**Folding quadcopter frame for crop spraying**

**Who and why**
- Small spraying contractors and drone builders who fit their own motors, pump, flight controller and battery. They need a bare frame that travels in a pickup and sets up without tools.

**Targets**
- 10 litres (10 kg) of spray liquid; 26 kg take-off mass
- Bare frame: 7 kg at most
- Folded, bare: within 700 × 700 mm, 650 mm high
- At least 150 mm between neighbouring propeller circles
- At least 100 mm free under tank, pump and hose fitting
- 4,000 frames a year; factory cost no more than 180 dollars

**Loads and duty**
- 147 N peak thrust per rotor, centred 20 mm from the arm's end
- Landing at 2 g, fully loaded
- Folded and unfolded daily, with gloves
- Sun, rain, spray chemicals and a rinse after work; never submerged

**Must fit**
- Motor mounts that clamp on a plain round 40 mm arm end; 30-inch propellers
- Motor leads with XT60 plugs, run inside the arms; 20 A working, 60 A for seconds, each
- Battery: 44.4 V, 4 kg, up to 230 × 170 × 80 mm, QS8 plug, changed from the tail
- Pump: 123 × 76 × 52 mm, four M4 screws on 66 × 46 mm, XT30 plug, 2.5 A, 12 mm hose
- Flight controller: 35 × 60 × 20 mm, 0.1 kg, 1 A

**Our shop**
- A plastics moulder with a small metal shop and hand assembly.
- The tooling budget allows side slides but no unscrewing cores, and no stamping dies.

The designer's answer:

**1. Loads first**

Three cases size the frame.
- Thrust: 147 N acts 688 mm from the centre. That gives 147 × 0.541 = 80 N·m at the body's face and 147 × 0.370 = 54 N·m at a hinge 318 mm out.
- Landing: 26 kg at 2 g is 510 N, so 255 N on a skid and 128 N on a leg.
- Tank: liquid, battery and tank, about 15 kg, pull with 300 N at 2 g, or 75 N on average on each of four fixings. The front pair takes more, because the tank reaches further forward than back.

**2. Where the arm folds**

Thirty-inch propellers are 762 mm across. With 150 mm between circles, the motors must stand at least 645 mm from the centre. I put them at 688 mm, which leaves 211 mm.

- A hinge close to the body, say 180 mm out, leaves a 528 mm outer half, while the hinges are only 255 mm apart. The folded arms would cross and need different levels.
- Arms that fold down would hang with their ends 110 mm above the floor, putting motors and blades close to mud and stones.
- With the hinge at 318 mm, the outer half is 390 mm long and folds level through 138°. Its end reaches the next hinge and snaps over a nylon clip there. All arms fold the same way round and share every piece.

**3. A lock without play**

The pivot is vertical, 28 mm beside the tube's axis, so thrust does not turn the joint open. A toggle latch would be quicker, but its wear becomes play at the motor.

I use a threaded sleeve. The carbon tube lies in a half shell on the fixed fork, and a bonded pad completes the barrel. The sleeve closes on two cones, one at each end of the barrel. It leaves its 5 mm pitch thread after about four turns, then slides clear.

The 54 N·m is shared by this barrel and the pivot's lugs, which span 51 mm. Disc springs draw the lugs onto the knuckle with an estimated 1,000 N. Friction is then about 1,000 N × 5 mm × 2 faces × 0.3 = 3 N·m, or 8 N at the motor: enough to keep a bare arm where it is left.

**4. Two tubes in one arm**

- Inner half: 6061-T6 aluminium, 40 × 3 mm, because it takes tapped threads. At the outer root screws the net section sees 81 N·m / 2,490 mm³ = 33 MPa.
- Outer half: bought carbon tube, 40 × 37 mm, 108 g. At the shell's end it sees 46 N·m / 1,683 mm³ = 28 MPa.

Each root sits in a body socket. Four M5 screws draw the tube onto two pads 11 mm wide. With the screw rows 44 mm apart, the tube pushes up with 147 × 598 / 44 = 2.0 kN at the outer row and down with 147 × 554 / 44 = 1.9 kN at the inner row. Two 2.6 mm webs under each socket lead the inner row's load into the bay's wall and floor.

Motor leads need a clear way, so the screws end flush with the tube's bore. The narrowest passage is 19 mm, in the hinge plug.

**5. A moulded body**

Carbon plates with spacers and arm clamps need no large mould, but they cost material and hand work on every frame and leave the electronics open. At 4,000 a year and 180 dollars, one ribbed moulding in PA6-GF30 wins. It holds four arm sockets, an electronics bay 152 mm across and the leg seats. An ASA canopy closes it on a sponge gasket.

**6. Tank and battery under the body**

A tank inside the body loses: the body covers about 0.075 m² and is 62 mm deep, which is under 5 litres even with nothing else in it. So the tank hangs below, between the legs, and carries the battery in a tray on top.

The filler stands at the nose, almost clear of the body. The outlet leaves the flat belly. A pump mounted behind it clears the outlet cap by about 17 mm.

Rotational moulding has cheap tools but long cycles. I blow mould the tank in HDPE with a 2.8 mm wall. The mould pinches two skins into four 4 mm ledges for the tank bolts.

**7. Landing gear from one tube size**

Legs, skids and braces are all 18 × 1.5 mm aluminium tube. Welded gear would need jigs and could not be repaired in the field, so moulded clamps join it. One tee serves all eight skid and lower-brace joints; the upper braces sit in the tank hangers.

If the tank gives no support, a leg sees 128 N × 344 mm × sin 20° = 15 N·m at its hanger pin. That is 73 MPa on the net section. Spring pins in the leg mounts and tank hangers carry the load along the leg, so those clamps need not hold by friction alone.

**8. Power**

Working current is 4 × 20 + 3.5 = 84 A; the peak is 244 A. The bought QS8 inlet carries 110 A continuously and 300 A for seconds. Only the pump is fused, so a pump fault cannot cut the flight controller.

**Making**
- Injection moulding, PA6-GF30: body, fork, plug, pad, sleeve, leg mounts, tees, hangers. Most of them part through a tube's axis, with side slides for the bores; walls carry 0.6 to 1° of draft.
- Injection moulding, other plastics: ASA canopy, PA6 clip, HDPE necks, PP caps.
- Sleeve and cap threads: cut on the lathe into a relief, since we have no unscrewing cores.
- Blow moulding: tank. Blind seats are formed by pins, then drilled to size for closed-end inserts, so no screw pierces the wall.
- Sawing and drilling in jigs: aluminium tubes, then anodising.
- Laser cutting: controller plate, battery plate (also folded) and tail pad, which avoids stamping dies.
- Turning: brass pivot bushes and nuts.
- Pressed EPDM: root collars and skid caps. Die cut: gaskets, cap seals and tether.
- Bought: carbon tubes, screws, inserts, disc springs, pins, spacers, grommets, inlet, breather and hose elbow. The power board is four-layer FR4 with 3 oz copper, varnished.

**Assembly and service**
1. Press inserts into the body; fit board, controller plate and inlet.
2. Screw each fork to its inner tube, slide the arm into the body and tighten the root screws.
3. Bond plug, carbon tube and pad; fit the pivot; slide the sleeve on from the open end.
4. Screw on the leg mounts, add the side frames and drive the pins.
5. Weld the necks and plug to the tank, fit plate and caps, then raise it between the skids and bolt it from below.
6. Lay the gasket and screw down the canopy.

The tank comes off with four bolts. Six screws open the electronics.

**Check against the brief**
- Liquid, 10 litres: to be tested; estimated 10.9 litres brim full.
- Mass, 7 kg: not shown; 6.0 kg is the design figure, so the pieces must be summed and a frame weighed. Take-off, 26 kg: 26 − 10 − 4 − 6 leaves 6 kg for the buyer's other parts, to be confirmed.
- Folded, 700 × 700 mm: met, about 595 mm square over the sleeves. Height: met, 578 mm.
- Propeller gap, 150 mm: met, 211 mm.
- Ground clearance, 100 mm: met, 121 mm under the hose elbow.
- Thrust and landing: the aluminium tubes see 33 MPa in flight and 73 MPa in a level landing, against a yield of about 240 MPa; fatigue at their holes and the carbon's strength are to be worked out. All 510 N on one leg would give 292 MPa, so a crooked landing needs a stronger leg or proven help from the tank. That landing, the hinge, the body sockets and the plastic clamps are to be tested.
- Battery: met, 237 mm between screw heads, 186 mm between rails and 128 mm high; it leaves over a 7 mm sill at the tail. Pump: met, M4 inserts on 66 × 46 mm. Controller: met, 38 mm between screw heads.
- Motor mounts and XT60 plugs (16 × 8 mm): met by the plain 40 mm tube end and the 19 mm lead way.
- Current: met at the inlet; board heating to be tested.
- Weather and chemicals: to be tested. Water can enter at the hinges; it stops at a grommet and leaves through a drain in each arm.
- Daily folding with gloves: to be tested. No tools: met, the sleeves turn by hand.
- Cost, 180 dollars: not costed; to be worked out before release. The moulded body, shared tees and single gear tube serve it; lathe-cut threads save tooling only.

Weak spots:
- The clips take bare tubes only. With motors on, arms park at about 125°, held by friction, and the tubes alone then span about 720 mm. This stays open: a strap or clip must hold them on the road, and the model has none.
- The sleeve is slower than a latch, which I accept.

One more I do not accept: how the hinge load divides between sleeve and pivot is unproven, and a hinge that gives way in flight drops up to 26 kg. Before release, the hinge must be worked out and load-tested beyond its 54 N·m; the model still has the unproven hinge.

design.py (build123d, millimetres) builds the pieces and their assembly, and ends with product, the parts list, where each made piece names the folder of its shop programs. Its other words: bodies: what moves as one, the first standing still; joins: how the copies of a body hold; joints: a tree, each at 0 in the pose drawn; after: joints that move first; holds_by: the pair that keeps a setting, or hand, or load; stops: copies that meet at the end of a range; followers: pushed along until they touch; cables: drawn only; order: each copy with the way it comes from, and how far; show: about six seconds of the product at work; comes_out: pulls right out; slings: cloth or cord fast to two bodies; in_place: wound, tied or threaded where it sits; limbs: a latch, tab or flap that bends as part of its piece; carries: the load of its use; yearly: how many are made in a year; spec: the ratings, loads, sizes and flows of such a product; tools: tool points with their payload. Part 1 of 3:

FILE: design.py
"""Four-arm folding frame of a 10 litre spray drone, as sold: without motors, pump, controller and battery."""

import functools
from math import cos, hypot, radians, sin, sqrt, tan

from build123d import *


# ---- Layout. The nose is +y.
ARM_Z = 500  # arm axes above the floor
ARM_ANGLES = (45, 135, 225, 315)
TIP_R, HINGE_R, ROOT_R = 708, 318, 80  # tube end, hinge and inner end of an arm, from the centre
ARM_D, INNER_WALL, CARBON_BORE = 40, 3, 37
DRAFT, RIB_DRAFT = 1, 0.6
CLEAR = {3: 3.4, 4: 4.5, 5: 5.5}  # clearance holes
DRILL_POINT = 0.3  # of the diameter, at 118 degrees
NUT_FLATS, COARSE = {3: 5.5, 5: 8}, {3: 0.5, 4: 0.7, 5: 0.8}

# ---- Canopy and body, measured from the arms' plane
PLAN = ((128, 46), (137, 75), (86, 126), (54, 174))  # one quarter of the canopy's rim
LIP_Z, LIP_LOW_Z, LIP_DIP = 25.5, 10, (120, 172)  # the rim dips at nose and tail
CANOPY_WALL, CANOPY_LIP, CANOPY_LEDGE, CANOPY_LEAN, BROW_R = 2.4, 1.7, 4.2, 4, 7
WING_X = 145
ROOF = (  # y; height at WING_X; (x, z) of the cheek's foot, its crest, the valley behind it and the dome's shoulder; crown
    (-180, 30, (118, 35), (110, 37), (100, 39), (88, 43), 48),
    (-135, 36, (117, 43), (109, 45), (98, 49), (88, 55), 62),
    (-90, 40, (116, 46), (108, 48), (98, 51), (87, 62), 71),
    (-45, 40, (111, 44), (104, 55), (93, 57), (84, 68), 76),
    (0, 40, (105, 44), (97, 58), (88, 60), (80, 70), 78),
    (45, 40, (98, 45), (90, 60), (82, 62), (75, 70), 78),
    (90, 40, (89, 46), (82, 58), (75, 62), (68, 68), 75),
    (135, 37, (81, 44), (75, 50), (68, 55), (61, 60), 65),
    (180, 30, (76, 34), (69, 36), (62, 38), (54, 39), 41),
)
FACET_BLEND = 2.5  # how far the round of a crease reaches into the facets beside it
CANOPY_SCREWS = ((119, -56, 42.5), (48, -153, 52), (48, 153, 52))  # x, y and seat height, on each side
CANOPY_SEAT, CANOPY_HOLE, SPOT_FACE_D = 2.4, 3.6, 6.4  # plastic under a screw's head; its hole, ISO 273 coarse, and its flat
INSERT_HOLE = (4, 7.5)  # for the M3 inserts in the body
BODY_TOP, BODY_BOTTOM, BODY_INSET, BODY_WALL = 32, -30, 2.6, 3
DECK, RIB, RIB_TOP, RIB_ROOT_R = 2.6, 2, 27, 1
SOCKET_RIB_X = 43  # ties the flank of each arm's socket to the bay's floor, clear of the bolt's boss
RIBS_ABOVE = ((48, 0), (105, 0)), ((0, 0), (0, 28), (0, 56), (0, 112), (48, 153))  # where the ribs along y and along x start, on the deck
RIBS_BELOW = ((30, 0), (SOCKET_RIB_X, 0), (88, 0), (108, 0)), ((0, 0), (0, 22), (0, 47), (SOCKET_RIB_X, 83), (0, 112), (0, 138))  # and under it
BAY, BAY_WALL, BAY_FLOOR = 76, 3, 2.6  # octagonal electronics bay, centre to flat
ARM_SEAT_D, ARM_SOCKET_D, CABLE_WAY_D, SEAT_RIB = 40.15, 47, 33, 3
ARM_BOLTS, ARM_BOLT_SEAT, ARM_BOLT_HOLE, SEAT_PAD = (90, 134), 25, 5.2, 11  # M5 screws from above and below draw the tube's wall onto two pads
ARM_BOLT_COUNTERBORE, SOCKET_WEB, SOCKET_WEB_R = 10, 2.6, (1.5, 4)  # webs beside the lower inner screw, and their inside and outside rounds
DRAIN_D, BAY_DRAIN_R, TUBE_DRAIN_R = 3, 68, 160  # in the bay's floor, and under each inner tube
TAIL_PANEL = (52, 0.8)  # width, depth
FACET_SEAM = (79.4, 131.6)  # an upright groove in each slanted wall
GASKET_T, GASKET_SQUEEZED, GASKET_W, GASKET_R = 3, 2, 3.5, (6, 4)  # closed-cell EPDM sponge
COLLAR_D, COLLAR_L, COLLAR_SPIGOT_D, COLLAR_SPIGOT_L = 49, 7, 44, 3

# ---- Electrics
BOARD_Z, BOARD_T, BOARD_HALF, BOARD_CORNER = -17, 2, 56, 24
BOARD_HOLE = (22, 28)
MOTOR_SOCKET_AT, LEAD_PAD, LEAD_HOLE = 38, (10, -47), 5.8
SPACER_L = 25
SHELF_SIZE, SHELF_T = (56, 80), 1.5
INLET_Y, INLET_SIZE, INLET_SCREW_X, INLET_DEPTH = -151, (40, 18), 30, 34  # QS8 plug under the tail, 30 behind the battery
INLET_PLAY, INLET_SEAT = 0.4, DECK / 2 + GASKET_SQUEEZED
LEAD_D, LEAD_BEND_R = 8.2, 25  # 6 AWG silicone wire
PUMP_PORT, PUMP_PORT_D = (0, 96), 16  # way through the deck for the pump's lead with its XT30 plug

# ---- Fold hinge: x runs out along the arm from the pivot's station, the pivot lies toward -y
PIVOT_Y, FOLD = -28, 138
PIVOT_D, PIVOT_L, PIVOT_THREAD, PIVOT_PITCH, PIVOT_THREAD_L = 5, 50, 4, 0.7, 8  # shoulder screw 5 x 50, M4
SOCKET_X, SOCKET_D, TUBE_END_X, GAP_X = -63, 46.5, -11, -6
FLANGE_X = (-7, 8)
LUG_IN, LUG_OUT, LUG_R = 20.5, 25.5, 8
STOP_RIBS, STOP_RIB = (-11.1, -3.7, 3.7, 11.1), 3.6  # heights and thickness of the ribs that meet at the end of the fold
LUG_PLAN = ((8, -4), (8, -36), (-15, -36), (-20, -27), (-12, -12), (-4, -4))
LUG_POCKETS = ((78, 100, 17), (110, 132, 16), (142, 164, 16), (174, 198, 15))  # from and to (degrees), reach
BLOCK_Y, BLOCK_Z = 30, 19
SOCKET_SCREWS, SOCKET_SCREW_SEAT = (-52, -24), 25
UNDER_BOSS = (11, 31)  # round the outer screw under the socket: across, reach
MOUTH_R = 2  # on the edges that the motor's lead bends round in the fold
PORT_X, PORT_D = -38, 9  # cable port on top of the socket
SHELL_D, SHELL_BORE, SHELL_END, SPLIT = 46, 40.1, 54, 0.25
REAR_CONE_X, CONE_X, CONE_SLOPE = 21, 38, 0.1  # the two tapers that the sleeve closes on, behind and ahead of these
THREAD_D, THREAD_PITCH, THREAD_TIP, THREAD_X, THREAD_TURNS, THREAD_PLAY = 49, 5, 1.7, 12, 4, 0.2  # Tr 49 x 5
PLUG_X, PLUG_END, PLUG_BORE, LEAD_WAY_D = (3, 7), 57, 31, 19  # a cup, whose floor has a way for the motor's lead and its XT60 plug
GATE_FLAT_Y = 19  # sinks the gate's vestige into the plug's rim
WEB_X, WEB_POCKETS = -5, ((-14.4, 3), (0, 18.6), (14.4, 3))  # the crest of the knuckle's ribs; middle and height of each pocket between them
PEGS_X, PEG_D, PEG_HOLE, GLUE_GAP = (20, 36), 5, 5.3, 0.12
BUSH_D, BUSH_L, BUSH_BORE, BUSH_FLANGE_D, BUSH_FLANGE, NUT_FLANGE = 8, 4.8, 5.1, 12, 1, 2.5
DISC_PACK, PIVOT_TAKE_UP = (10, 5.2, 1.55), 0.5  # disc springs under the pivot's head as fitted, and the room left under its shoulder
BUSH_TIGHT, BUSH_LEAD, BUSH_KNURL = 0.08, (0.4, 0.7), 0.2  # the seat is knurled this deep, to bite into the nylon
SLEEVE_X, SLEEVE_D, SLEEVE_NOSE_D, SLEEVE_NOSE_BORE = (11, 76), 53.5, 47, 40.5
SLEEVE_TAPER, SLEEVE_RELIEF, SLEEVE_RIBS, SLEEVE_TURNS = (44, 64), (32, 36), 36, 10
SLEEVE_LEAD = 1  # chamfer in the mouth, down to the thread's root
CLIP_W, CLIP_T, CLIP_SCREW_Z, CLIP_BEND_R = 15, 2.5, 13.5, 2.5
TONGUE_Z, TONGUE_TIP = -19, 62  # its flat top, which a folded tube presses down by 0.9, and its reach
TONGUE_BEAD = (54, 58, 1.4)  # foot, crest and height of the catch at its tip

# ---- Landing gear
TRACK, SKID_Z, SKID_L = 550, 13, 464
LEG_Y, LEG_SPLAY = 65, 20
LEG_D, GEAR_WALL = 18, 1.5  # legs, skids and braces
BRACE_AT, HANGER_AT, LEG_TOP = 122, 335, 474  # along a leg, from the skid's axis
TEE_WALL, TEE_RUN, TEE_BRANCH, TEE_SLIT, TEE_STOP = 2.6, 36, 35, 2, 11
EAR_D, EAR_H, EAR_SEAT, EAR_AT = 9, 6.5, 3.5, 14.5
COUNTERBORE_D = 6.4  # for an M3 head, DIN 974
MOUNT_T, MOUNT_L, MOUNT_SCREW_X, MOUNT_SCREW_Y = 5, 42, (88, 108), 18
SOLE_W, SOLE_T = 14, 3.5  # the foot of a tank hanger
LEG_PIN_D, LEG_PIN_L, LEG_PIN_AT = 4, 22, 9  # spring pins through a leg, this far below its top and above its hanger's middle
FOOT_D, FOOT_BORE, FOOT_L, FOOT_END = 2 * SKID_Z, 17.4, 44, 7

# ---- Tank, measured from its parting plane
TANK_Z, TANK_WALL, TANK_R, TANK_TOP = 290, 2.8, 8, 58
TANK_PLAN = ((118, -151), (145, -120), (145, 110), (58, 244), (30, 274))  # inside the edge radius
TANK_LEANS = (0.11, 0.18, 0.24, 0.12, 0.12, 0.12)  # of the tail, then of each wall toward the nose
TANK_CHIN = (46, -36)  # lower corner of the tail face: x, z
TANK_BELLY = ((144, -100, -8), (144, 104, -8), (56, 238, -8), (28, 268, -8), (44, -36, -92), (44, 134, -92))
TRAY_Z, TRAY_X, TRAY_Y, SILL_X, SILL_Z = 41, 97, (-111, 143), 93, 50  # takes a pack of 237 x 172
SHOULDER_STEP = (-100, 55)  # behind y the shoulders drop to z
TRAY_MOUTH, TANK_EDGE_R = (38, 72), (3, 2.5, 1.5, 1.5, 2.5, 2.5, 2.5)
POCKET_X, POCKET_W, LEDGE_T, TANK_BOLT_X = 135, 26, 4, 145
FILLER_Y, FILLER_D = 208, 96
OUTLET_Y, OUTLET_D = 102, 48
NECK_L, NECK_WALL, NECK_FLANGE, NECK_SPIGOT_IN = 29, 3.2, (7, 3), 0.5  # moulded necks, spun onto the tank: flange width and height
NECK_PITCH, NECK_TURNS, NECK_BEAD, NECK_TIP, NECK_START, NECK_PLAY = 6, 2, 2.5, 1.5, 9, 0.3  # a canister's thread, which engages 2 mm or more
PIP_D, PIP_END = 18, 286  # stub for the blow pin at the nose, plugged afterwards
TOP_STUD = (127, 64)
INSERT_SIZE = {3: (5, 7), 4: (6, 7.5), 5: (7, 8.5)}  # drill and length of the tank's closed-end inserts, by their thread
INSERT_TIGHT, INSERT_END, SEAT_STOCK, SEAT_ROOM = 0.08, 1, 0.3, 0.5  # a seat is blown this much a side too small, and drilled this much deeper than its insert
PUMP_SEAT = ((33, -30), (33, 16))
TAIL_RECESS, RECESS_DEPTH = ((58, -70), (41, 28), (10, 28), (10, 70)), 5  # with a way for a lead: x, and height along the tail face
PAD_PLAN, PAD_T = ((39.5, 25.5), (49, -30), (43, -37)), 3
PAD_SCREWS = ((33, 19), (39, -5), (33, -29))
PLATE_X, PLATE_Y, PLATE_T, PLATE_RAIL, PLATE_BEND_R, PLATE_TAB = 95, (-108, 140), 2, 10, 2, (24, -123)
RAIL_CORNER_R = 4
PLATE_SCREWS = ((0, -115), (-78, 132), (78, 132))  # beyond the battery's ends
PLATE_SLOT = 8  # at the two front screws, so that the tank can grow in the sun
STRAP_X, STRAP_Y, STRAP_SLOT = (66, 76), (-62, 0, 62), (28, 4)
VENT_X, VENT_Y, VENT_PITCH, VENTS, VENT_SLOT = 33, -61, 18, 9, (50, 5)
CAP_WALL, CAP_SKIRT, CAP_RIB, SEAL_T, SEAL_SQUEEZED = 2.6, 22, 1.5, 3, 2  # closed-cell liners, which a hand can squeeze
SKIRT_WALL, CAP_RELIEF = 1.9, (-8, -1)  # behind the thread, and its run-out
BREATHER_D, BREATHER_PITCH, BREATHER_BOSS_D = 12, 1.5, 18  # M12 x 1.5
ELBOW_D, ELBOW_PITCH, ELBOW_BOSS = 16.66, 1.337, 7  # G3/8
TETHER_W, TETHER_T, TETHER_REACH = 14, 2, 60

# ---- Worked out
SPLAY = radians(LEG_SPLAY)
BODY_FACE_R = sum(PLAN[1]) / sqrt(2) - BODY_INSET - BODY_TOP * tan(radians(DRAFT))
KNUCKLE = LUG_IN - BUSH_FLANGE  # half its height: the lugs are drawn onto its bushes
PIVOT_HEAD = LUG_OUT + BUSH_FLANGE + DISC_PACK[2]
NUT_SEAT = PIVOT_L - PIVOT_HEAD - LUG_OUT + PIVOT_TAKE_UP  # floor of the nut's counterbore
EAR_X = LEG_D / 2 + EAR_D / 2  # from a tube's axis to its clamp screw
INNER_L = HINGE_R + TUBE_END_X - ROOT_R
MOUNT_Z = ARM_Z + BODY_BOTTOM
MOUNT_AT = (MOUNT_Z - SKID_Z) / cos(SPLAY)
MOUNT_X = TRACK / 2 - MOUNT_AT * sin(SPLAY)
TANK_BOTTOM = TANK_BELLY[-1][2] - TANK_R
FILLER_TOP, OUTLET_END, TETHER_Z = TANK_TOP + NECK_L, TANK_BOTTOM - NECK_L, TANK_TOP + NECK_FLANGE[1]
TAIL_FACE = Plane((0, TANK_PLAN[0][1], 0), (1, 0, 0), (0, -1, TANK_LEANS[0])).offset(TANK_R)
PAD_FACE = TAIL_FACE.offset(-RECESS_DEPTH)


# ---------------------------------------------------------------- outlines
def both_sides(half):
    """An outline from its +x half."""
    return [*half, *((-p[0], *p[1:]) for p in reversed(half))]


def four_quarters(quarter):
    return both_sides([*((x, -y) for x, y in reversed(quarter)), *quarter])


def corners(x, y, *rest):
    return [(sx * x, sy * y, *rest) for sx, sy in ((1, 1), (-1, 1), (-1, -1), (1, -1))]


def box_plan(x0, x1, y0, y1):
    x0, x1 = sorted((x0, x1))
    return [(x0, y0), (x1, y0), (x1, y1), (x0, y1)]


def polar(r, angle):
    return r * cos(radians(angle)), r * sin(radians(angle))


def inset(points, by):
    """An anticlockwise outline moved inward; by: one distance, or one for the side that leads to each corner."""
    by = by if isinstance(by, (list, tuple)) else [by] * len(points)
    sides = []
    for (ax, ay), (bx, by_), d in zip([points[-1], *points], points, by):
        nx, ny = (ay - by_) / hypot(bx - ax, by_ - ay), (bx - ax) / hypot(bx - ax, by_ - ay)
        sides.append((nx, ny, nx * ax + ny * ay + d))
    return [((c * q - b * r) / (a * q - b * p), (a * r - c * p) / (a * q - b * p)) for (a, b, c), (p, q, r) in zip(sides, [*sides[1:], sides[0]])]


def outline(points, radius=0, plane=Plane.XY):
    with BuildSketch(plane) as sketch:
        Polygon(*points, align=None)
        if radius:
            fillet(sketch.vertices(), radius)
    return sketch.sketch


def drafted(points, z0, inset0, z1, inset1, radius):
    """A prism on an outline, with leaning walls and round corners."""
    with BuildPart() as prism:
        loft([outline(inset(points, d), radius, Plane.XY.offset(z)) for z, d in ((z0, inset0), (z1, inset1))], ruled=True)
    return prism.part


def taper(height, angle=DRAFT):
    return abs(height) * tan(radians(angle))


def rod(d, x0, x1):
    """A cylinder along X."""
    return Solid.make_cylinder(d / 2, x1 - x0, Plane.YZ.offset(x0))


def boss(d, z0, z1, at=(0, 0), plane=Plane.XY):
    """A drafted pin that is d across at its free end z1."""
    return Solid.make_cone(d / 2 + taper(z1 - z0), d / 2, abs(z1 - z0), Plane(plane.from_local_coords((*at, z0)), z_dir=plane.z_dir * (z1 - z0)))


def drilled(d, depth):
    """A blind hole down from z = 0, with the drill's point."""
    with BuildPart() as hole:
        revolve(outline([(0, 1), (d / 2, 1), (d / 2, -depth), (0, -depth - DRILL_POINT * d)], plane=Plane.XZ), Axis.Z)
    return hole.part


BASE = (Align.CENTER, Align.CENTER, Align.MIN)
TOP = (Align.CENTER, Align.CENTER, Align.MAX)
RIM = four_quarters(PLAN)
CANOPY_POSTS = both_sides(CANOPY_SCREWS)


# ---------------------------------------------------------------- canopy and body
def roof_section(y, wing, foot, crest, valley, shoulder, crown, wall):
    """One curve: the flat wing, the cheek's flank and its top, the dome's flank, and over the dome."""
    facets = [Vector(p) for p in ((WING_X, wing), foot, crest, valley, shoulder)]
    half = [facets[0], (facets[0] + facets[1]) / 2]
    for before, crease, after in zip(facets, facets[1:], facets[2:]):
        half += [crease + (before - crease).normalized() * FACET_BLEND, crease, crease + (after - crease).normalized() * FACET_BLEND]
    half += [Vector(shoulder[0] * f, crown + (shoulder[1] - crown) * f * f) for f in (1, 0.85, 0.55, 0.2)]
    line = [*half, *(Vector(-p.X, p.Y) for p in reversed(half))]
    poles = [p + (b - a).normalized().rotate(Axis.Z, 90) * wall for a, p, b in zip([line[0], *line], line, [*line[1:], line[-1]])]
    with BuildSketch(Plane.XZ.offset(-y)) as section:
        with BuildLine():
            BSpline(poles, [0] * 3 + list(range(len(poles) - 2)) + [len(poles) - 3] * 3, 3)
            Polyline(poles[0], (WING_X, 0), (-WING_X, 0), poles[-1])
        make_face()
    return section.sketch


def canopy_prism(wall, z0=0, z1=85):
    lean = tan(radians(CANOPY_LEAN))
    return drafted(RIM, z0, wall + (z0 - LIP_Z) * lean, z1, wall + (z1 - LIP_Z) * lean, 9 - wall)


@functools.cache
def canopy_form(roof=0.0, side=0.0):
    """The canopy's outside, or the room under it: dome, cheeks and wings, with a round brow."""
    with BuildPart() as form:
        loft([roof_section(*row, roof) for row in ROOF])
        add(canopy_prism(side, 5), mode=Mode.INTERSECT)
        walls = [f for f in form.faces() if abs(f.normal_at().Z) < 0.2]
        fillet([e for f in walls for e in f.edges() if min(v.Z for v in e.vertices()) > LIP_Z], BROW_R - side)
    return form.part


def under_canopy(reach=250):
    """All that lies below the canopy's rim."""
    with BuildPart() as below:
        edge = [(reach, -40), (reach, LIP_LOW_Z), (LIP_DIP[1], LIP_LOW_Z), (LIP_DIP[0], LIP_Z)]
        extrude(outline(both_sides(edge), plane=Plane.YZ), reach, both=True)
    return below.part


@functools.cache
def canopy_room():
    """All that is free under the canopy: it leaves a pad under each screw, the ledge for the gasket, and the lip."""
    with BuildPart() as room:
        add(canopy_form(CANOPY_WALL, CANOPY_LEDGE))
        add([boss(10, z + 10, z - CANOPY_SEAT, (x, y)) for x, y, z in CANOPY_POSTS], mode=Mode.SUBTRACT)
        add(canopy_prism(CANOPY_LIP, 0, BODY_TOP + GASKET_SQUEEZED))
        add(under_canopy())
    return room.part


@functools.cache
def canopy_skin():
    with BuildPart() as skin:
        add(canopy_form())
        add([boss(SPOT_FACE_D, z + 10, z, (x, y)) for x, y, z in CANOPY_POSTS], mode=Mode.SUBTRACT)
    return skin.part


def make_canopy():
    with BuildPart() as canopy:
        add(canopy_skin())
        add(canopy_room(), mode=Mode.SUBTRACT)
        with Locations(*CANOPY_POSTS):
            Cylinder(CANOPY_HOLE / 2, 4 * CANOPY_SEAT, mode=Mode.SUBTRACT)
    return canopy.part


def make_gasket():
    with BuildPart() as gasket:
        with BuildSketch():
            add(outline(inset(RIM, BODY_INSET), GASKET_R[0]))
            add(outline(inset(RIM, BODY_INSET + GASKET_W), GASKET_R[1]), mode=Mode.SUBTRACT)
        extrude(amount=GASKET_T)
    return gasket.part


def make_inlet_gasket():
    with BuildPart() as gasket:
        with BuildSketch():
            RectangleRounded(*(size + INLET_PLAY + 2 * GASKET_W for size in INLET_SIZE), 2)
            Rectangle(*(size + INLET_PLAY for size in INLET_SIZE), mode=Mode.SUBTRACT)
        extrude(amount=GASKET_T)
    return gasket.part


def octagon(flat):
    return [polar(flat / cos(radians(22.5)), 22.5 + 45 * k) for k in range(8)]


def body_pockets(ribs, wall, mouth, floor):
    """The cells between the outer wall, the bay's wall and a grid of ribs, drafted, with round corners and roots."""
    with BuildSketch() as cells:
        Polygon(*inset(RIM, wall), align=None)
        Polygon(*octagon(BAY + BAY_WALL), align=None, mode=Mode.SUBTRACT)
        with Locations(*{p for x, y in ribs[0] for p in corners(x, y + 100)}):
            Rectangle(RIB - 0.5, 200, mode=Mode.SUBTRACT)
        with Locations(*{p for x, y in ribs[1] for p in corners(x + 100, y)}):
            Rectangle(200, RIB - 0.5, mode=Mode.SUBTRACT)
    pockets, corner_r = [], RIB_ROOT_R + 0.5
    for cell in cells.faces().filter_by(lambda f: f.area > 15):
        with BuildPart() as pocket:
            with BuildSketch(Plane.XY.offset(mouth)):
                add(cell)
                offset(amount=-corner_r)
                offset(amount=corner_r)
            extrude(amount=floor - mouth, taper=RIB_DRAFT)
            fillet(pocket.faces().sort_by(Axis.Z, reverse=floor > mouth)[0].edges(), RIB_ROOT_R)
        pockets.append(pocket.part)
    return pockets


def arm_plane(angle):
    """X out along an arm, Z up."""
    return Plane((0, 0, 0), polar(1, angle), (0, 0, 1))


def tube_seat(way, shoulder, mouth, recess_d, pad=0):
    """A drafted bore along X with eight ribs that fit an inner tube; the cable way runs on to x = way, a recess out from the mouth.
    With pad, the upper and lower ribs are that wide and have no play."""
    r, out = ARM_SEAT_D / 2 + 0.1, 1 if mouth > shoulder else -1
    wide = r + taper(mouth - shoulder, RIB_DRAFT)
    with BuildPart() as ribs:
        with BuildSketch(Plane.YZ.offset(shoulder)):
            with PolarLocations(r + 1, 8):
                Rectangle(4, SEAT_RIB)
            Circle(ARM_SEAT_D / 2, mode=Mode.SUBTRACT)
            if pad:
                add(Rectangle(pad, 2 * r + 6, mode=Mode.PRIVATE) - Circle(ARM_D / 2, mode=Mode.PRIVATE))
        extrude(amount=mouth - shoulder)
        revolve(outline([(mouth - 3 * out, 0), (mouth - 3 * out, r - 0.5), (mouth, wide + 0.3), (mouth, 0)]), Axis.X, mode=Mode.SUBTRACT)  # lead-in
    with BuildPart() as bore:
        far = mouth + 80 * out
        revolve(outline([(way, 0), (way, CABLE_WAY_D / 2 - 0.15), (shoulder, CABLE_WAY_D / 2), (shoulder, r), (mouth, wide), (mouth, recess_d / 2), (far, recess_d / 2 + 1.4), (far, 0)]), Axis.X)
        add(ribs.part, mode=Mode.SUBTRACT)
    return bore.part


@functools.cache
def arm_bore():
    return tube_seat(BAY - 1, ROOT_R, BODY_FACE_R - COLLAR_SPIGOT_L, COLLAR_SPIGOT_D, SEAT_PAD)


def socket_webs():
    """A horseshoe round the lower inner screw, which leads the pull of the socket's underside into the bay's floor."""
    wall, screw, inside = BAY + BAY_WALL - 0.2, ARM_BOLTS[0], ARM_BOLT_COUNTERBORE / 2 + 0.2
    with BuildPart() as webs:
        with BuildSketch(Plane.XY.offset(BODY_BOTTOM)) as plan:
            for r, mode in ((inside + SOCKET_WEB, Mode.ADD), (inside, Mode.SUBTRACT)):
                Polygon(*box_plan(wall, screw, -r, r), align=None, mode=mode)
                with Locations((screw, 0)):
                    Circle(r, mode=mode)
            Polygon(*box_plan(wall - 1, wall, -ARM_D / 2, ARM_D / 2), align=None)
            for r, radius in zip((inside, inside + SOCKET_WEB), SOCKET_WEB_R):
                fillet([plan.vertices().sort_by_distance((wall, side * r))[0] for side in (1, -1)], radius)
        extrude(amount=-BODY_BOTTOM - ARM_D / 4, taper=-RIB_DRAFT)
    return webs.part


def arm_socket():
    """A boss along X that flares into the bay's wall and the outer wall, and blends into the deck on each side."""
    r, flare, start, end = ARM_SOCKET_D / 2, RIB_ROOT_R + 2, BAY + 1.5, BODY_FACE_R - 1.5
    with BuildPart() as socket:
        with BuildSketch(Plane.YZ.offset(start)) as section:
            Circle(r)
            Rectangle(2 * (r + DECK), DECK - 0.2)
            fillet(section.vertices().filter_by_position(Axis.X, 0.01 - r, r - 0.01), RIB_ROOT_R + 1)
        extrude(amount=end - start)
        add(socket_webs())
        roots = Wire.combine(socket.edges(Select.NEW).filter_by(lambda e: e.center().X > BAY + BAY_WALL))
        fillet(roots.sort_by(SortBy.LENGTH)[-1].edges(), RIB_ROOT_R + 0.5)
        add([Solid.make_cone(r + flare, r - 0.5, flare + 0.5, Plane((x, 0, 0), z_dir=(way, 0, 0))) for x, way in ((start + 0.5, 1), (end - 0.5, -1))])
    return socket.part


@functools.cache
def body_moulding():
    depth = BODY_TOP - BODY_BOTTOM
    bolts = [polar(r, a) for r in ARM_BOLTS for a in ARM_ANGLES]
    mounts = [p for x in MOUNT_SCREW_X for s in (1, -1) for p in corners(x, LEG_Y + s * MOUNT_SCREW_Y)]
    inlet = [(s * INLET_SCREW_X, INLET_Y) for s in (1, -1)]
    sockets = [arm_plane(a) * arm_socket() for a in ARM_ANGLES]
    with BuildPart() as body:
        add(drafted(RIM, BODY_BOTTOM, BODY_INSET + taper(depth), BODY_TOP, BODY_INSET, 5))
        # Rim, ribbed deck and bay
        add(drafted(RIM, RIB_TOP, BODY_INSET + BODY_WALL + 0.1, BODY_TOP + 1, BODY_INSET + BODY_WALL, 2), mode=Mode.SUBTRACT)
        add(body_pockets(RIBS_ABOVE, BODY_INSET + BODY_WALL + 0.9, RIB_TOP, DECK / 2), mode=Mode.SUBTRACT)
        add(body_pockets(RIBS_BELOW, BODY_INSET + BODY_WALL + 0.6, BODY_BOTTOM, -DECK / 2), mode=Mode.SUBTRACT)
        bay = drafted(octagon(BAY), BODY_BOTTOM + BAY_FLOOR, 0.3, BODY_TOP, -0.4, 3)
        add(bay.fillet(RIB_ROOT_R + 0.5, bay.faces().sort_by(Axis.Z)[0].edges()), mode=Mode.SUBTRACT)
        add(sockets)
        # Bosses
        add([boss(11, 15, ARM_BOLT_SEAT, p) for p in bolts])
        for r, d, end in zip(ARM_BOLTS, (12, 14), (-ARM_BOLT_SEAT, BODY_BOTTOM)):
            add([boss(d, -12, end, polar(r, a)) for a in ARM_ANGLES])
        add([boss(9, -1, BODY_BOTTOM, p) for p in mounts])
        add([boss(8, 1, z - CANOPY_SEAT, (x, y)) for x, y, z in CANOPY_POSTS])
        add([boss(5, 1, RIB_TOP, p) for p in both_sides([(CANOPY_SCREWS[0][0] + 5, CANOPY_SCREWS[0][1])])])  # ties to the wall
        add([boss(8, BODY_BOTTOM + 1, BOARD_Z, p) for p in corners(*BOARD_HOLE)] + [boss(8, 0, z, p) for p in inlet for z in (INLET_SEAT, -7)])
        # Tube seats, counterbored screw holes, drains, holes for the inserts
        add([arm_plane(a) * arm_bore() for a in ARM_ANGLES], mode=Mode.SUBTRACT)
        with Locations(*bolts):
            Cylinder(ARM_BOLT_HOLE / 2, depth + 2, mode=Mode.SUBTRACT)
        add([boss(ARM_BOLT_COUNTERBORE, BODY_BOTTOM - 1, -ARM_BOLT_SEAT, p) for p in bolts], mode=Mode.SUBTRACT)
        with Locations((0, 0, BODY_BOTTOM)):
            with PolarLocations(BAY_DRAIN_R, 4):
                Cylinder(DRAIN_D / 2, BAY_FLOOR + 1, align=BASE, mode=Mode.SUBTRACT)
        with Locations(*((x, y, BODY_BOTTOM) for x, y in mounts)):
            Cylinder(2.5, 8.6, align=BASE, mode=Mode.SUBTRACT)
        with Locations(*corners(*BOARD_HOLE, BOARD_Z), *((x, y, INLET_SEAT) for x, y in inlet)):
            Cylinder(INSERT_HOLE[0] / 2, INSERT_HOLE[1], align=TOP, mode=Mode.SUBTRACT)
        add([boss(3, z, z - CANOPY_SEAT - INSERT_HOLE[1], (x, y)) for x, y, z in CANOPY_POSTS], mode=Mode.SUBTRACT)
        add([boss(3.9, BODY_BOTTOM + 8, -DECK / 2, p) - sockets for p in mounts], mode=Mode.SUBTRACT)
        add([boss(4, -DECK, z - 13, (x, y)) for x, y, z in CANOPY_POSTS], mode=Mode.SUBTRACT)  # posts are cored from below
        with Locations((0, INLET_Y)):
            Box(INLET_SIZE[0] + INLET_PLAY, INLET_SIZE[1] + INLET_PLAY, DECK + 1, mode=Mode.SUBTRACT)
        with Locations(PUMP_PORT):
            Cylinder(PUMP_PORT_D / 2, DECK + 1, mode=Mode.SUBTRACT)
        # Grooves in the slanted walls, and a shallow panel in the tail wall
        add([boss(2, BODY_BOTTOM - 1, LIP_Z, p) for p in corners(*FACET_SEAM)], mode=Mode.SUBTRACT)
        wall_y = -PLAN[-1][1] + BODY_INSET + TAIL_PANEL[1]
        with BuildSketch(Plane.XY.offset(LIP_Z)):
            with Locations((0, wall_y - 5)):
                Rectangle(TAIL_PANEL[0], 10)
        extrude(amount=BODY_BOTTOM - LIP_Z - 1, taper=-DRAFT, mode=Mode.SUBTRACT)
    return body.part


def make_body():
    """The posts are drilled out to the same pattern as the canopy, whatever each moulding shrinks."""
    with BuildPart() as body:
        add(body_moulding())
        add([Pos(x, y, z - CANOPY_SEAT) * drilled(*INSERT_HOLE) for x, y, z in CANOPY_POSTS], mode=Mode.SUBTRACT)
    return body.part


def make_collar():
    """Rubber ring that seals an arm's root; z = 0 lies on the body's wall."""
    bore, spigot = ARM_D / 2 - 0.45, COLLAR_SPIGOT_D / 2 + 0.15
    with BuildPart() as collar:
        profile = [(bore, -COLLAR_SPIGOT_L), (spigot - 0.5, -COLLAR_SPIGOT_L), (spigot, -2), (spigot, 0), (COLLAR_D / 2 - 0.6, 0), (COLLAR_D / 2 - 0.8, COLLAR_L - 2), (bore + 1.5, COLLAR_L), (bore, COLLAR_L)]
        revolve(outline(profile, plane=Plane.XZ), Axis.Z)
        with BuildSketch():
            with PolarLocations(COLLAR_D / 2 - 1, 36):
                Rectangle(2, 2)
        extrude(amount=COLLAR_L - 2.5, taper=DRAFT)
    return collar.part


def make_power_board():
    with BuildPart() as board:
        with BuildSketch():
            Rectangle(2 * BOARD_HALF, 2 * BOARD_HALF)
            chamfer(vertices(), BOARD_CORNER)
            with Locations(*corners(*BOARD_HOLE)):
                Circle(1.6, mode=Mode.SUBTRACT)
            with Locations(*both_sides([LEAD_PAD])):
                Circle(LEAD_HOLE / 2, mode=Mode.SUBTRACT)
        extrude(amount=BOARD_T)
    return board.part


def make_controller_plate():
    with BuildPart() as shelf:
        with BuildSketch():
            RectangleRounded(*SHELF_SIZE, 6)
            with Locations(*corners(*BOARD_HOLE)):
                Circle(CLEAR[3] / 2, mode=Mode.SUBTRACT)
            with GridLocations(2 * BOARD_HOLE[0], 1, 2, 1):  # for cable ties
                SlotOverall(24, 4, rotation=90, mode=Mode.SUBTRACT)
        extrude(amount=SHELF_T)
    return shelf.part


# ---------------------------------------------------------------- arms
QUARTERS = (0, 90, 180, 270)


def round_arm(angle):
    """A plane through the arm's axis whose normal points up (0), then to -y, down and +y."""
    return Plane.XY.rotated((angle, 0, 0))


def make_inner_tube():
    """x = 0 is the end in the body."""
    station = HINGE_R - ROOT_R
    with BuildPart() as tube:
        with BuildSketch(Plane.YZ):
            Circle(ARM_D / 2)
            Circle(ARM_D / 2 - INNER_WALL, mode=Mode.SUBTRACT)
        extrude(amount=INNER_L)
        with Locations(*((r - ROOT_R, 0) for r in ARM_BOLTS)):  # M5
            Cylinder(2.5, ARM_D + 2, mode=Mode.SUBTRACT)
        with Locations((TUBE_DRAIN_R - ROOT_R, 0)):
            Cylinder(DRAIN_D / 2, ARM_D, align=TOP, mode=Mode.SUBTRACT)
        with Locations(*((station + x, 0) for x in SOCKET_SCREWS)):  # M3
            Cylinder(1.5, ARM_D + 2, mode=Mode.SUBTRACT)
            Cylinder(1.5, ARM_D + 2, rotation=(90, 0, 0), mode=Mode.SUBTRACT)
        with Locations((station + PORT_X, 0)):
            Cylinder(PORT_D / 2, ARM_D, align=BASE, mode=Mode.SUBTRACT)
    return tube.part


def thread_turn(grow):
    """One turn of the lock thread about X, from the -y side round over +y; grow widens it into the sleeve's groove."""
    root, crest = SHELL_D / 2 - 0.5, THREAD_D / 2 + grow
    tip = THREAD_TIP / 2 + grow * 0.75
    foot = tip + taper(crest - root, 15)
    start = Plane((0, 0, 0), (0, -1, 0), (1, 0, 0))
    section = outline([(root, -foot), (crest, -tip), (crest, tip), (root, foot)], plane=Plane.XZ)
    return start * Solid.sweep(section.face(), Edge.make_helix(THREAD_PITCH, THREAD_PITCH, SHELL_D / 2), is_frenet=True)


def rear_cone(x):
    """The barrel's radius behind REAR_CONE_X."""
    return SHELL_D / 2 + (REAR_CONE_X - x) * CONE_SLOPE


def half_shell(side, start, bore):
    """Half of the tapered barrel that the sleeve closes round the carbon tube."""
    tip = SHELL_D / 2 - (SHELL_END - CONE_X) * CONE_SLOPE
    with BuildPart() as shell:
        revolve(outline([(start, bore / 2), (SHELL_END, bore / 2), (SHELL_END, tip), (CONE_X, SHELL_D / 2), (REAR_CONE_X, SHELL_D / 2), (start, rear_cone(start))]), Axis.X)
        split(bisect_by=Plane((0, side * SPLIT, 0), z_dir=(0, side, 0)))
    return shell.part


def stop_line(along):
    """A point of the face that the plug's heel meets when the arm is folded."""
    return polar(LUG_R, 270 - FOLD)[0] + polar(along, -FOLD)[0], PIVOT_Y + polar(LUG_R, 270 - FOLD)[1] + polar(along, -FOLD)[1]


def fork_gap():
    """The room between the lugs in which the plug swings, open toward the pivot's side."""
    corner = (stop_line(0)[0] - GAP_X) / -cos(radians(FOLD))
    with BuildPart() as gap:
        extrude(outline([(GAP_X + 0.3, SPLIT), stop_line(corner), stop_line(26), (30, stop_line(26)[1]), (30, SPLIT)]), LUG_IN, both=True)
    return gap.part


@functools.cache
def fork_bore():
    return tube_seat(GAP_X + 0.3, TUBE_END_X, SOCKET_X, SOCKET_D + 6)


def lead_mouth(bore, face, out, reach=12):
    """What rounds the edge of a cable way that ends at x = face, looking toward out."""
    r, throat = bore / 2, face - out * MOUTH_R
    with BuildPart() as mouth:
        with BuildSketch():
            Polygon((throat, 0), (throat, r + MOUTH_R), (face + out * reach, r + MOUTH_R), (face + out * reach, 0), align=None)
            with Locations((throat, r + MOUTH_R - 0.1)):
                Circle(MOUTH_R + 0.1, mode=Mode.SUBTRACT)
        revolve(axis=Axis.X)
    return mouth.part


def fork_mouth(reach=12):
    return lead_mouth(CABLE_WAY_D, GAP_X + 0.3, 1, reach)


def plug_mouth():
    return lead_mouth(LEAD_WAY_D, PLUG_X[0], -1)


def web_pockets():
    """The room between the ribs on the plug's back."""
    with BuildPart() as pockets:
        for z, height in WEB_POCKETS:
            with BuildSketch(Plane.YZ.offset(PLUG_X[0])):
                with Locations((PIVOT_Y + LUG_R - 1.2, z)):
                    Rectangle(-PIVOT_Y, height, align=(Align.MIN, Align.CENTER))
            extrude(amount=-12, taper=-DRAFT)
    return pockets.part


def plug_bore():
    """The cup, and the lead's way through its floor."""
    way, floor = LEAD_WAY_D / 2, PLUG_X[1]
    with BuildPart() as bore:
        with BuildSketch() as section:
            Polygon((0, 0), (PLUG_END + 40, 0), (PLUG_END + 40, PLUG_BORE / 2 + 1), (floor, PLUG_BORE / 2), (floor, way + 0.1), (0, way - 0.1), align=None)
            fillet(section.vertices().filter_by(lambda v: v.X == floor), 1.5)
        revolve(axis=Axis.X)
    return bore.part


@functools.cache
def make_hinge_fork():
    with BuildPart() as fork:
        # Socket for the inner tube
        add(rod(SOCKET_D, SOCKET_X, FLANGE_X[0] + 1))
        for angle in QUARTERS:
            add([boss(8, 21, SOCKET_SCREW_SEAT, (x, 0), round_arm(angle)) for x in SOCKET_SCREWS])
        add(boss(13, 21, SOCKET_SCREW_SEAT, (PORT_X, 0)))
        add(boss(UNDER_BOSS[0], -21, -UNDER_BOSS[1], (SOCKET_SCREWS[1], 0)))
        add(boss(6.4, -UNDER_BOSS[1] - 1, -SOCKET_SCREW_SEAT, (SOCKET_SCREWS[1], 0)), mode=Mode.SUBTRACT)
        # Flange with the block for the clip, lugs, and the ribs of the fold stop
        with BuildSketch():
            Polygon(*box_plan(*FLANGE_X, -19, BLOCK_Y + 2), align=None)
        flange = extrude(amount=LUG_OUT, both=True, taper=RIB_DRAFT, mode=Mode.PRIVATE)
        profile = [(-20, LUG_OUT), (-2, LUG_OUT), (16, BLOCK_Z + 0.3), (BLOCK_Y, BLOCK_Z)]
        add(flange & extrude(outline([*profile, *((y, -z) for y, z in reversed(profile))], plane=Plane.YZ), 20, both=True, mode=Mode.PRIVATE))
        with BuildSketch() as lug:
            Polygon(*inset(LUG_PLAN[::-1], taper(LUG_IN, RIB_DRAFT)), align=None)
            fillet(lug.vertices().sort_by_distance(LUG_PLAN[1])[0], LUG_R - 0.5)
            fillet(lug.vertices().filter_by(lambda v: v.X < -10), 3)
        for way in (1, -1):
            extrude(Pos(0, 0, way * LUG_IN) * lug.sketch, LUG_OUT - LUG_IN, dir=(0, 0, way), taper=RIB_DRAFT)
        for z in STOP_RIBS:
            extrude(outline([(-19, -12), (-19, -22), stop_line(12), stop_line(0), (GAP_X, -12)], plane=Plane.XY.offset(z)), STOP_RIB / 2, both=True)
        add(fork_gap(), mode=Mode.SUBTRACT)
        # Threaded half shell
        add(half_shell(1, FLANGE_X[1] - 1, SHELL_BORE))
        rib = thread_turn(0) & Solid.make_box(20, 30, SHELL_D - 1.6, Plane((-5, 0, 0.8 - SHELL_D / 2)))  # runs out above and below
        with Locations(*((THREAD_X - THREAD_PITCH / 2 + k * THREAD_PITCH + 1, 0) for k in range(THREAD_TURNS))):
            add(rib)
        # Bores
        add(fork_bore(), mode=Mode.SUBTRACT)
        add(rod(SHELL_BORE, GAP_X + 0.3, FLANGE_X[1]), mode=Mode.SUBTRACT)
        add(fork_mouth(), mode=Mode.SUBTRACT)
        with Locations(*((x, 0) for x in SOCKET_SCREWS)):
            Cylinder(CLEAR[3] / 2, 60, mode=Mode.SUBTRACT)
            Cylinder(CLEAR[3] / 2, 60, rotation=(90, 0, 0), mode=Mode.SUBTRACT)
        with Locations((PORT_X, 0)):
            Cylinder(PORT_D / 2, 30, align=BASE, mode=Mode.SUBTRACT)
        with Locations((0, PIVOT_Y)):
            Cylinder(BUSH_D / 2, 2 * LUG_OUT, mode=Mode.SUBTRACT)
        # Fan pockets in the lugs; pockets and insert holes in the block
        for way in (1, -1):
            fans = [outline([polar(7.5, a + 2), polar(reach, a), polar(reach, b), polar(7.5, b - 2)], 0.6, Plane((0, PIVOT_Y, way * LUG_OUT))).face() for a, b, reach in LUG_POCKETS]
            fans.append(outline(box_plan(FLANGE_X[0] + 3, FLANGE_X[1] - 3, -9, 3), 1, Plane.XY.offset(way * LUG_OUT)).face())
            extrude(fans, 3, dir=(0, 0, -way), taper=DRAFT, mode=Mode.SUBTRACT)
            corner = outline(box_plan(FLANGE_X[0] + 2.6, FLANGE_X[1] - 2.6, 12, 20.6), 1, Plane.XY.offset(way * LUG_OUT))
            add(extrude(corner, 22, dir=(0, 0, -way), taper=DRAFT, mode=Mode.PRIVATE) - rod(SOCKET_D - 0.6, *FLANGE_X), mode=Mode.SUBTRACT)
        block = Plane((sum(FLANGE_X) / 2, BLOCK_Y, 0), (1, 0, 0), (0, 1, 0))
        with BuildSketch(block):
            with GridLocations(1, 10, 1, 2):
                RectangleRounded(9.5, 8, 1)
        extrude(amount=SOCKET_D / 2 - BLOCK_Y, taper=DRAFT, mode=Mode.SUBTRACT)
        with Locations(block):
            with GridLocations(1, 2 * CLIP_SCREW_Z, 1, 2):
                Cylinder(2, 8, align=TOP, mode=Mode.SUBTRACT)
    return fork.part


@functools.cache
def make_hinge_plug():
    """A cup bonded into the carbon tube. Its knuckle turns between the fork's lugs; deep ribs tie both bushes to the cup's floor."""
    half, spigot = KNUCKLE, CARBON_BORE / 2 - GLUE_GAP
    with BuildPart() as plug:
        revolve(outline([(PLUG_X[0], 0), (PLUG_END, 0), (PLUG_END, spigot - 0.8), (PLUG_END - 2, spigot), (PLUG_X[1], spigot), (PLUG_X[1] - 0.15, ARM_D / 2 - 0.2), (PLUG_X[0], ARM_D / 2 - 0.2)]), Axis.X)
        with BuildSketch():
            Polygon((WEB_X, PIVOT_Y), (PLUG_X[1] - 0.2, PIVOT_Y), (PLUG_X[1] - 0.2, 0), (PLUG_X[0] - 0.8, 0), (WEB_X, -16), align=None)
        extrude(amount=half, both=True, taper=DRAFT)
        add([boss(2 * LUG_R - 1.6, 0, way * half, (0, PIVOT_Y)) for way in (1, -1)])
        # The knuckle's ribs run out into heels that end the fold
        with BuildSketch() as groove:
            Polygon(*box_plan(-LUG_R, LUG_R, PIVOT_Y - LUG_R, PIVOT_Y - 1), align=None)
            with Locations((0, PIVOT_Y)):
                Circle(LUG_R - 2.2, mode=Mode.SUBTRACT)
        for low, high in zip(STOP_RIBS, STOP_RIBS[1:]):
            extrude(Pos(0, 0, low + STOP_RIB / 2) * groove.sketch, high - low - STOP_RIB, mode=Mode.SUBTRACT)
        for z in STOP_RIBS:
            extrude(outline(box_plan(0, LUG_R - 1.5, PIVOT_Y - LUG_R, PIVOT_Y), plane=Plane.XY.offset(z)), STOP_RIB / 2, both=True)
        add(plug_bore(), mode=Mode.SUBTRACT)
        add([plug_mouth(), web_pockets()], mode=Mode.SUBTRACT)
        flat = [(GATE_FLAT_Y - taper(8), 8), (GATE_FLAT_Y, 0), (GATE_FLAT_Y - taper(8), -8), (ARM_D, -8), (ARM_D, 8)]
        extrude(outline(flat, plane=Plane.YZ), PLUG_X[1] + 1, dir=(1, 0, 0), mode=Mode.SUBTRACT)
        for way in (1, -1):  # seat of a bush, and the screw's way
            with Locations((0, PIVOT_Y, way * half)):
                Cylinder(BUSH_D / 2, 2 * BUSH_L + 1, mode=Mode.SUBTRACT)
            add(boss(6.4, way * half, 0, (0, PIVOT_Y)), mode=Mode.SUBTRACT)
        with Locations(round_arm(90)):
            with Locations(*((x, 0) for x in PEGS_X)):
                Cylinder(PEG_HOLE / 2, ARM_D / 2, align=BASE, mode=Mode.SUBTRACT)
    return plug.part


def make_lock_pad():
    """Completes the barrel on the pivot's side; its pegs pin the carbon tube to the plug."""
    with BuildPart() as pad:
        add(half_shell(-1, SLEEVE_X[0], ARM_D + 0.1))
        with Locations(round_arm(90).offset(PLUG_BORE / 2 + 0.5)):
            with Locations(*((x, 0) for x in PEGS_X)):
                Cylinder(PEG_D / 2, 5.5, align=BASE)
    return pad.part


def make_carbon_tube():
    with BuildPart() as tube:
        add(rod(ARM_D, PLUG_X[1], TIP_R - HINGE_R))
        add(rod(CARBON_BORE, 0, TIP_R), mode=Mode.SUBTRACT)
        with Locations(round_arm(90)):
            with Locations(*((x, 0) for x in PEGS_X)):
                Cylinder(PEG_HOLE / 2, ARM_D, align=BASE, mode=Mode.SUBTRACT)
    return tube.part


SLEEVE_BORE, SLEEVE_RELIEF_D = SHELL_D + 2 * THREAD_PLAY, THREAD_D + 3 * THREAD_PLAY
SLEEVE_CONE = (CONE_X - THREAD_PLAY / CONE_SLOPE, SHELL_END + 3.5)


@functools.cache
def sleeve_moulding():
    """The ribbed sleeve with its two cones, before the thread is cut."""
    x0, x1 = SLEEVE_X
    bore, cone_end, nose = SLEEVE_BORE / 2, SHELL_D / 2 - (SLEEVE_CONE[1] - CONE_X) * CONE_SLOPE, SLEEVE_NOSE_BORE / 2
    outside = [(x0, SLEEVE_D / 2), (SLEEVE_TAPER[0], SLEEVE_D / 2 - 0.4), (SLEEVE_TAPER[1], SLEEVE_NOSE_D / 2 + 0.15), (x1 - 1, SLEEVE_NOSE_D / 2), (x1, SLEEVE_NOSE_D / 2 - 1)]
    inside = [(x1, nose), (SLEEVE_CONE[1] + 1, nose + 0.2), (SLEEVE_CONE[1], cone_end), (SLEEVE_CONE[0], bore), (REAR_CONE_X - 4, rear_cone(REAR_CONE_X - 4)),
              (x0 + SLEEVE_LEAD, rear_cone(x0 + SLEEVE_LEAD)), (x0, rear_cone(x0) + SLEEVE_LEAD)]
    with BuildPart() as sleeve:
        revolve(outline(outside + inside), Axis.X)
        with BuildSketch(Plane.YZ.offset(x0)):
            with PolarLocations(SLEEVE_D / 2 - 0.4, SLEEVE_RIBS):
                Rectangle(2.8, 2.6)
        extrude(amount=SLEEVE_TAPER[0] - x0, taper=RIB_DRAFT)
    return sleeve.part


@functools.cache
def make_lock_sleeve():
    with BuildPart() as sleeve:
        add(sleeve_moulding())
        # The thread is cut into a relief, where a mould would have an unscrewing core
        (low, high), r = SLEEVE_RELIEF, SLEEVE_RELIEF_D / 2
        revolve(outline([(low - 3, 0), (low - 3, r - 3), (low, r), (high, r), (high, 0)]), Axis.X, mode=Mode.SUBTRACT)  # chamfered, so that the thread ends without a fin
        groove = thread_turn(THREAD_PLAY)
        for k in range(-1, THREAD_TURNS + 1):
            add(split(Pos(THREAD_X - THREAD_PITCH / 2 + k * THREAD_PITCH + 1, 0) * groove, Plane.YZ.offset(SLEEVE_RELIEF[0] + 2), Keep.BOTTOM, mode=Mode.PRIVATE), mode=Mode.SUBTRACT)
    return sleeve.part


def flanged_bush(flange, bore=BUSH_BORE):
    """z = 0 is the flange's underside."""
    r = (BUSH_D + BUSH_TIGHT) / 2
    with BuildPart() as bush:
        profile = [(bore / 2, -BUSH_L), (r - BUSH_LEAD[0], -BUSH_L), (r, BUSH_LEAD[1] - BUSH_L), (r, 0), (BUSH_FLANGE_D / 2, 0), (BUSH_FLANGE_D / 2, flange), (bore / 2, flange)]
        revolve(outline(profile, plane=Plane.XZ), Axis.Z)
    return bush.part


def make_knuckle_bush():
    """Also the upper lug's bush."""
    return flanged_bush(BUSH_FLANGE)


def make_pivot_nut():
    """The lower lug's bush: the pivot screw's shoulder is guided in its counterbore, and stays clear of the floor."""
    with BuildPart() as nut:
        add(flanged_bush(NUT_FLANGE, PIVOT_THREAD))
        with Locations((0, 0, NUT_SEAT)):
            Cylinder(BUSH_BORE / 2, BUSH_L, align=TOP, mode=Mode.SUBTRACT)
    return nut.part

def make_arm_clip():
    """A flat, springy tongue; the end of the neighbouring tube rides over its bead and stays pressed on the flat behind it."""
    y, top, under, (foot, crest, rise) = BLOCK_Y, TONGUE_Z, TONGUE_Z - CLIP_T, TONGUE_BEAD
    with BuildPart() as clip:
        with BuildSketch(Plane.YZ.offset(sum(FLANGE_X) / 2)) as side:
            Polygon((y, BLOCK_Z - 1), (y, under), (TONGUE_TIP, under), (TONGUE_TIP, top - 0.6), (crest, top + rise), (foot, top), (y + CLIP_T, top), (y + CLIP_T, BLOCK_Z - 1), align=None)
            for corner, radius in (((y, under), CLIP_BEND_R + CLIP_T), ((y + CLIP_T, top), CLIP_BEND_R), ((foot, top), 8), ((crest, top + rise), 3), ((TONGUE_TIP, under), 1.2)):
                fillet(side.vertices().sort_by_distance(corner)[0], radius)
        extrude(amount=CLIP_W / 2, both=True, taper=RIB_DRAFT)
        with Locations(*((sum(FLANGE_X) / 2, y, s * CLIP_SCREW_Z) for s in (1, -1))):
            Cylinder(CLEAR[3] / 2, 3 * CLIP_T, rotation=(90, 0, 0), mode=Mode.SUBTRACT)
    return clip.part


# ---------------------------------------------------------------- landing gear
def gear_tube(d, length):
    with BuildPart() as tube:
        with BuildSketch():
            Circle(d / 2)
            Circle(d / 2 - GEAR_WALL, mode=Mode.SUBTRACT)
        extrude(amount=length)
    return tube.part


LEG_HOLES = [Pos(0, 0, HANGER_AT + LEG_PIN_AT - TEE_STOP) * Rot(0, 90, 0), Pos(0, 0, LEG_TOP - LEG_PIN_AT - TEE_STOP) * Rot(90, 0, 0)]


def make_leg():
    with BuildPart() as leg:
        add(gear_tube(LEG_D, LEG_TOP - TEE_STOP))
        with Locations(*LEG_HOLES):
            Cylinder(LEG_PIN_D / 2, LEG_D + 2, mode=Mode.SUBTRACT)
    return leg.part


def make_brace():
    return gear_tube(LEG_D, 2 * (LEG_Y - TEE_STOP))


def make_skid():
    return gear_tube(LEG_D, SKID_L)


def clamp_ear(x, y, root):
    """An ear across the plane z = 0, tied to the tube at x = root."""
    with BuildPart() as ear:
        with BuildSketch():
            with Locations((x, y)):
                Circle(EAR_D / 2)
            with Locations(((x + root) / 2, y)):
                Rectangle(abs(x - root), EAR_D)
        extrude(amount=EAR_H, both=True, taper=DRAFT)
    return ear.part


def clamp_holes(x, y):
    """Hole, counterbore and nut pocket for an M3 clamp screw."""
    with BuildPart() as holes:
        with Locations((x, y)):
            Cylinder(CLEAR[3] / 2, 2 * EAR_SEAT)
        add(boss(COUNTERBORE_D, 15, EAR_SEAT, (x, y)))
        with BuildSketch(Plane.XY.offset(-EAR_SEAT)):
            with Locations((x, y)):
                RegularPolygon(NUT_FLATS[3] / 2 + 0.05, 6, major_radius=False, rotation=30)
        extrude(amount=-10, taper=-DRAFT)
    return holes.part


def run_core(side, reach=TEE_RUN):
    """Half of the run's bore, with its lead-in."""
    r, end = LEG_D / 2, TEE_RUN / 2
    with BuildPart() as core:
        revolve(outline([(side * x, y) for x, y in ((0, 0), (0, r), (end - 0.5, r), (end, r + 0.5), (reach, r + 0.5), (reach, 0))]), Axis.X)
    return core.part


def branch_core(reach=TEE_BRANCH):
    """The branch's bore, down to the shoulder that its tube stops on, and the slit."""
    r = LEG_D / 2
    with BuildPart() as core:
        revolve(outline([(0, TEE_STOP), (r, TEE_STOP), (r, TEE_BRANCH - 0.6), (r + 0.6, TEE_BRANCH), (r + 0.6, reach + 1), (0, reach + 1)]), Axis.Y)
        slit = [(0, -TEE_SLIT / 2 + 0.3), (TEE_BRANCH, -TEE_SLIT / 2 - 0.1), (reach + 1, -TEE_SLIT / 2 - 0.1), (reach + 1, TEE_SLIT / 2 + 0.1), (TEE_BRANCH, TEE_SLIT / 2 + 0.1), (0, TEE_SLIT / 2 - 0.3)]
        extrude(outline(slit, plane=Plane.YZ), TEE_RUN / 2 + 3, both=True)
    return core.part


@functools.cache
def make_tee():
    """A wrap-round tee: the run lies along X, the slit branch along Y; two screws close it on both tubes."""
    r, b, end = LEG_D / 2 + TEE_WALL, LEG_D / 2 + TEE_WALL - 0.15, TEE_RUN / 2
    with BuildPart() as piece:
        revolve(outline([(-end, 0), (end, 0), (end, r - 0.6), (end - 1, r), (1 - end, r), (-end, r - 0.6)]), Axis.X)
        revolve(outline([(0, 0), (b, 0), (b, TEE_BRANCH - 1), (b - 0.6, TEE_BRANCH), (0, TEE_BRANCH)]), Axis.Y)
        for side in (1, -1):
            add(clamp_ear(side * EAR_X, EAR_AT, 0))
        add([run_core(1), run_core(-1), branch_core()], mode=Mode.SUBTRACT)
        for side in (1, -1):
            add(clamp_holes(side * EAR_X, EAR_AT), mode=Mode.SUBTRACT)
    return piece.part


# A hanger is a tee whose X runs up the leg and whose Z points outboard. Its foot stands on the tank's ledge.
HANGER_X, HANGER_Z = TRACK / 2 - HANGER_AT * sin(SPLAY), SKID_Z + HANGER_AT * cos(SPLAY)


def on_hanger(x, z):
    """A point of the frame's right side, in the hanger's X and Z."""
    return -(x - HANGER_X) * sin(SPLAY) + (z - HANGER_Z) * cos(SPLAY), (x - HANGER_X) * cos(SPLAY) + (z - HANGER_Z) * sin(SPLAY)


SOLE_Z = TANK_Z + LEDGE_T / 2
SOLE = Plane((on_hanger(TANK_BOLT_X, SOLE_Z)[0], 0, on_hanger(TANK_BOLT_X, SOLE_Z)[1]), (-sin(SPLAY), 0, cos(SPLAY)), (-cos(SPLAY), 0, -sin(SPLAY)))
HANGER_TOE = on_hanger(TANK_BOLT_X + 8, SOLE_Z)


def nut_way(reach=TEE_RUN):
    """The room between the foot's gussets, in which the nut cannot turn; it opens up the leg."""
    back, floor = LEG_D / 2 + TEE_WALL, SOLE_Z + SOLE_T
    corner = on_hanger(TANK_BOLT_X + 5, floor)
    near, far = NUT_FLATS[5] / 2, NUT_FLATS[5] / 2 + taper(reach - corner[0], RIB_DRAFT)
    with BuildPart() as room:
        side = [corner, (4 - TEE_RUN / 2, -back - 0.8), (TEE_RUN / 2, -back - 0.2), (reach, -back - 0.2), (reach, -45), on_hanger(TANK_BOLT_X - 18, floor)]
        extrude(outline(side, plane=Plane.XZ), 10, both=True)
        extrude(outline([(corner[0], -near), (reach, -far), (reach, far), (corner[0], near)]), -50, mode=Mode.INTERSECT)
    return room.part


def foot_flanks(reach=60):
    """The foot's flanks lean in from the leg, for draft."""
    with BuildPart() as wedge:
        extrude(outline(both_sides([(SOLE_W / 2 - taper(40, RIB_DRAFT), -40), (SOLE_W / 2, 0)]), plane=Plane.YZ), reach, both=True)
    return wedge.part


@functools.cache
def hanger_moulding():
    heel, end = TANK_BOLT_X - 5.5, TEE_RUN / 2 - 1.2
    side = [on_hanger(heel, SOLE_Z), on_hanger(heel, SOLE_Z + 10), (end, -LEG_D / 2 - TEE_WALL - 0.8), (end, -5), (-end, -5), (-end, -8.5), HANGER_TOE]
    with BuildPart() as hanger:
        extrude(outline(side, plane=Plane.XZ), SOLE_W, both=True)
        add(foot_flanks(), mode=Mode.INTERSECT)
        add(make_tee())
        add([run_core(1), run_core(-1), nut_way()], mode=Mode.SUBTRACT)
    return hanger.part


@functools.cache
def make_tank_hanger():
    with BuildPart() as hanger:
        add(hanger_moulding())
        with Locations(SOLE):
            Cylinder(CLEAR[5] / 2, 2 * SOLE_T + 1, mode=Mode.SUBTRACT)
        with Locations((LEG_PIN_AT, 0)):
            Cylinder(LEG_PIN_D / 2, LEG_PIN_L + 5, mode=Mode.SUBTRACT)
    return hanger.part


def make_tank_hanger_mirrored():
    with BuildPart() as hanger:
        add(mirror(make_tank_hanger(), Plane.XY, mode=Mode.PRIVATE))
    return hanger.part


# A leg mount's origin is where the leg's axis meets the body's underside. MOUNT_AXES: Y down the leg, X inboard.
MOUNT_AXES = Plane((0, 0, 0), (-cos(SPLAY), 0, -sin(SPLAY)), (0, -1, 0))
MOUNT_EAR, MOUNT_PIN = (EAR_X, MOUNT_L - 8), MOUNT_AXES.shift_origin(MOUNT_AXES.y_dir * (MOUNT_AT - LEG_TOP + LEG_PIN_AT))
MOUNT_HOLES = [(x - MOUNT_X, s * MOUNT_SCREW_Y) for x in MOUNT_SCREW_X for s in (1, -1)]


def mount_core(reach=MOUNT_L):
    """The leg's bore and the slit on its inboard side."""
    r, floor, end = LEG_D / 2, MOUNT_AT - LEG_TOP, reach + 1
    with BuildPart() as core:
        revolve(outline([(0, -5), (r - 1.4, -5), (r - 1.1, floor), (r, floor), (r, MOUNT_L - 0.6), (r + 0.6, MOUNT_L), (r + 0.6, end), (0, end)], plane=MOUNT_AXES), Axis((0, 0, 0), MOUNT_AXES.y_dir))
        slit = [(floor + 4, -0.75), (MOUNT_L, -1.1), (end, -1.1), (end, 1.1), (MOUNT_L, 1.1), (floor + 4, 0.75)]
        extrude(outline(slit, plane=Plane((0, 0, 0), MOUNT_AXES.y_dir, MOUNT_AXES.x_dir)), 22)
    return core.part


@functools.cache
def mount_moulding():
    r, x0, x1 = LEG_D / 2 + TEE_WALL + 0.2, MOUNT_HOLES[0][0] - 5, MOUNT_HOLES[-1][0] + 5
    with BuildPart() as mount:
        # Flange with a central rib
        plan = [(x0, -MOUNT_SCREW_Y - 5), (x1, -MOUNT_SCREW_Y - 5), (15, -6), (15, 6), (x1, MOUNT_SCREW_Y + 5), (x0 + 0.01, MOUNT_SCREW_Y + 5), (x0 - 0.5, 0)]
        extrude(outline(plan, 4), MOUNT_T + 0.3, dir=(0, 0, -1))
        extrude(outline([(-30, -MOUNT_T + 0.15), (0, -MOUNT_T - 0.2), (30, -MOUNT_T + 0.15), (30, -10), (-30, -10)], plane=Plane.YZ), 40, both=True, mode=Mode.SUBTRACT)
        extrude(outline([(x0 + 2, -2), (-5, -16), (-5, -2)], plane=Plane.XZ), 1.5, both=True)
        revolve(outline([(0, -8), (r, -8), (r, MOUNT_L - 1), (r - 0.6, MOUNT_L), (0, MOUNT_L)], plane=MOUNT_AXES), Axis((0, 0, 0), MOUNT_AXES.y_dir))
        add(MOUNT_AXES * clamp_ear(*MOUNT_EAR, 0))
        split(bisect_by=Plane.XY, keep=Keep.BOTTOM)
        add([mount_core(), MOUNT_AXES * clamp_holes(*MOUNT_EAR)], mode=Mode.SUBTRACT)
    return mount.part
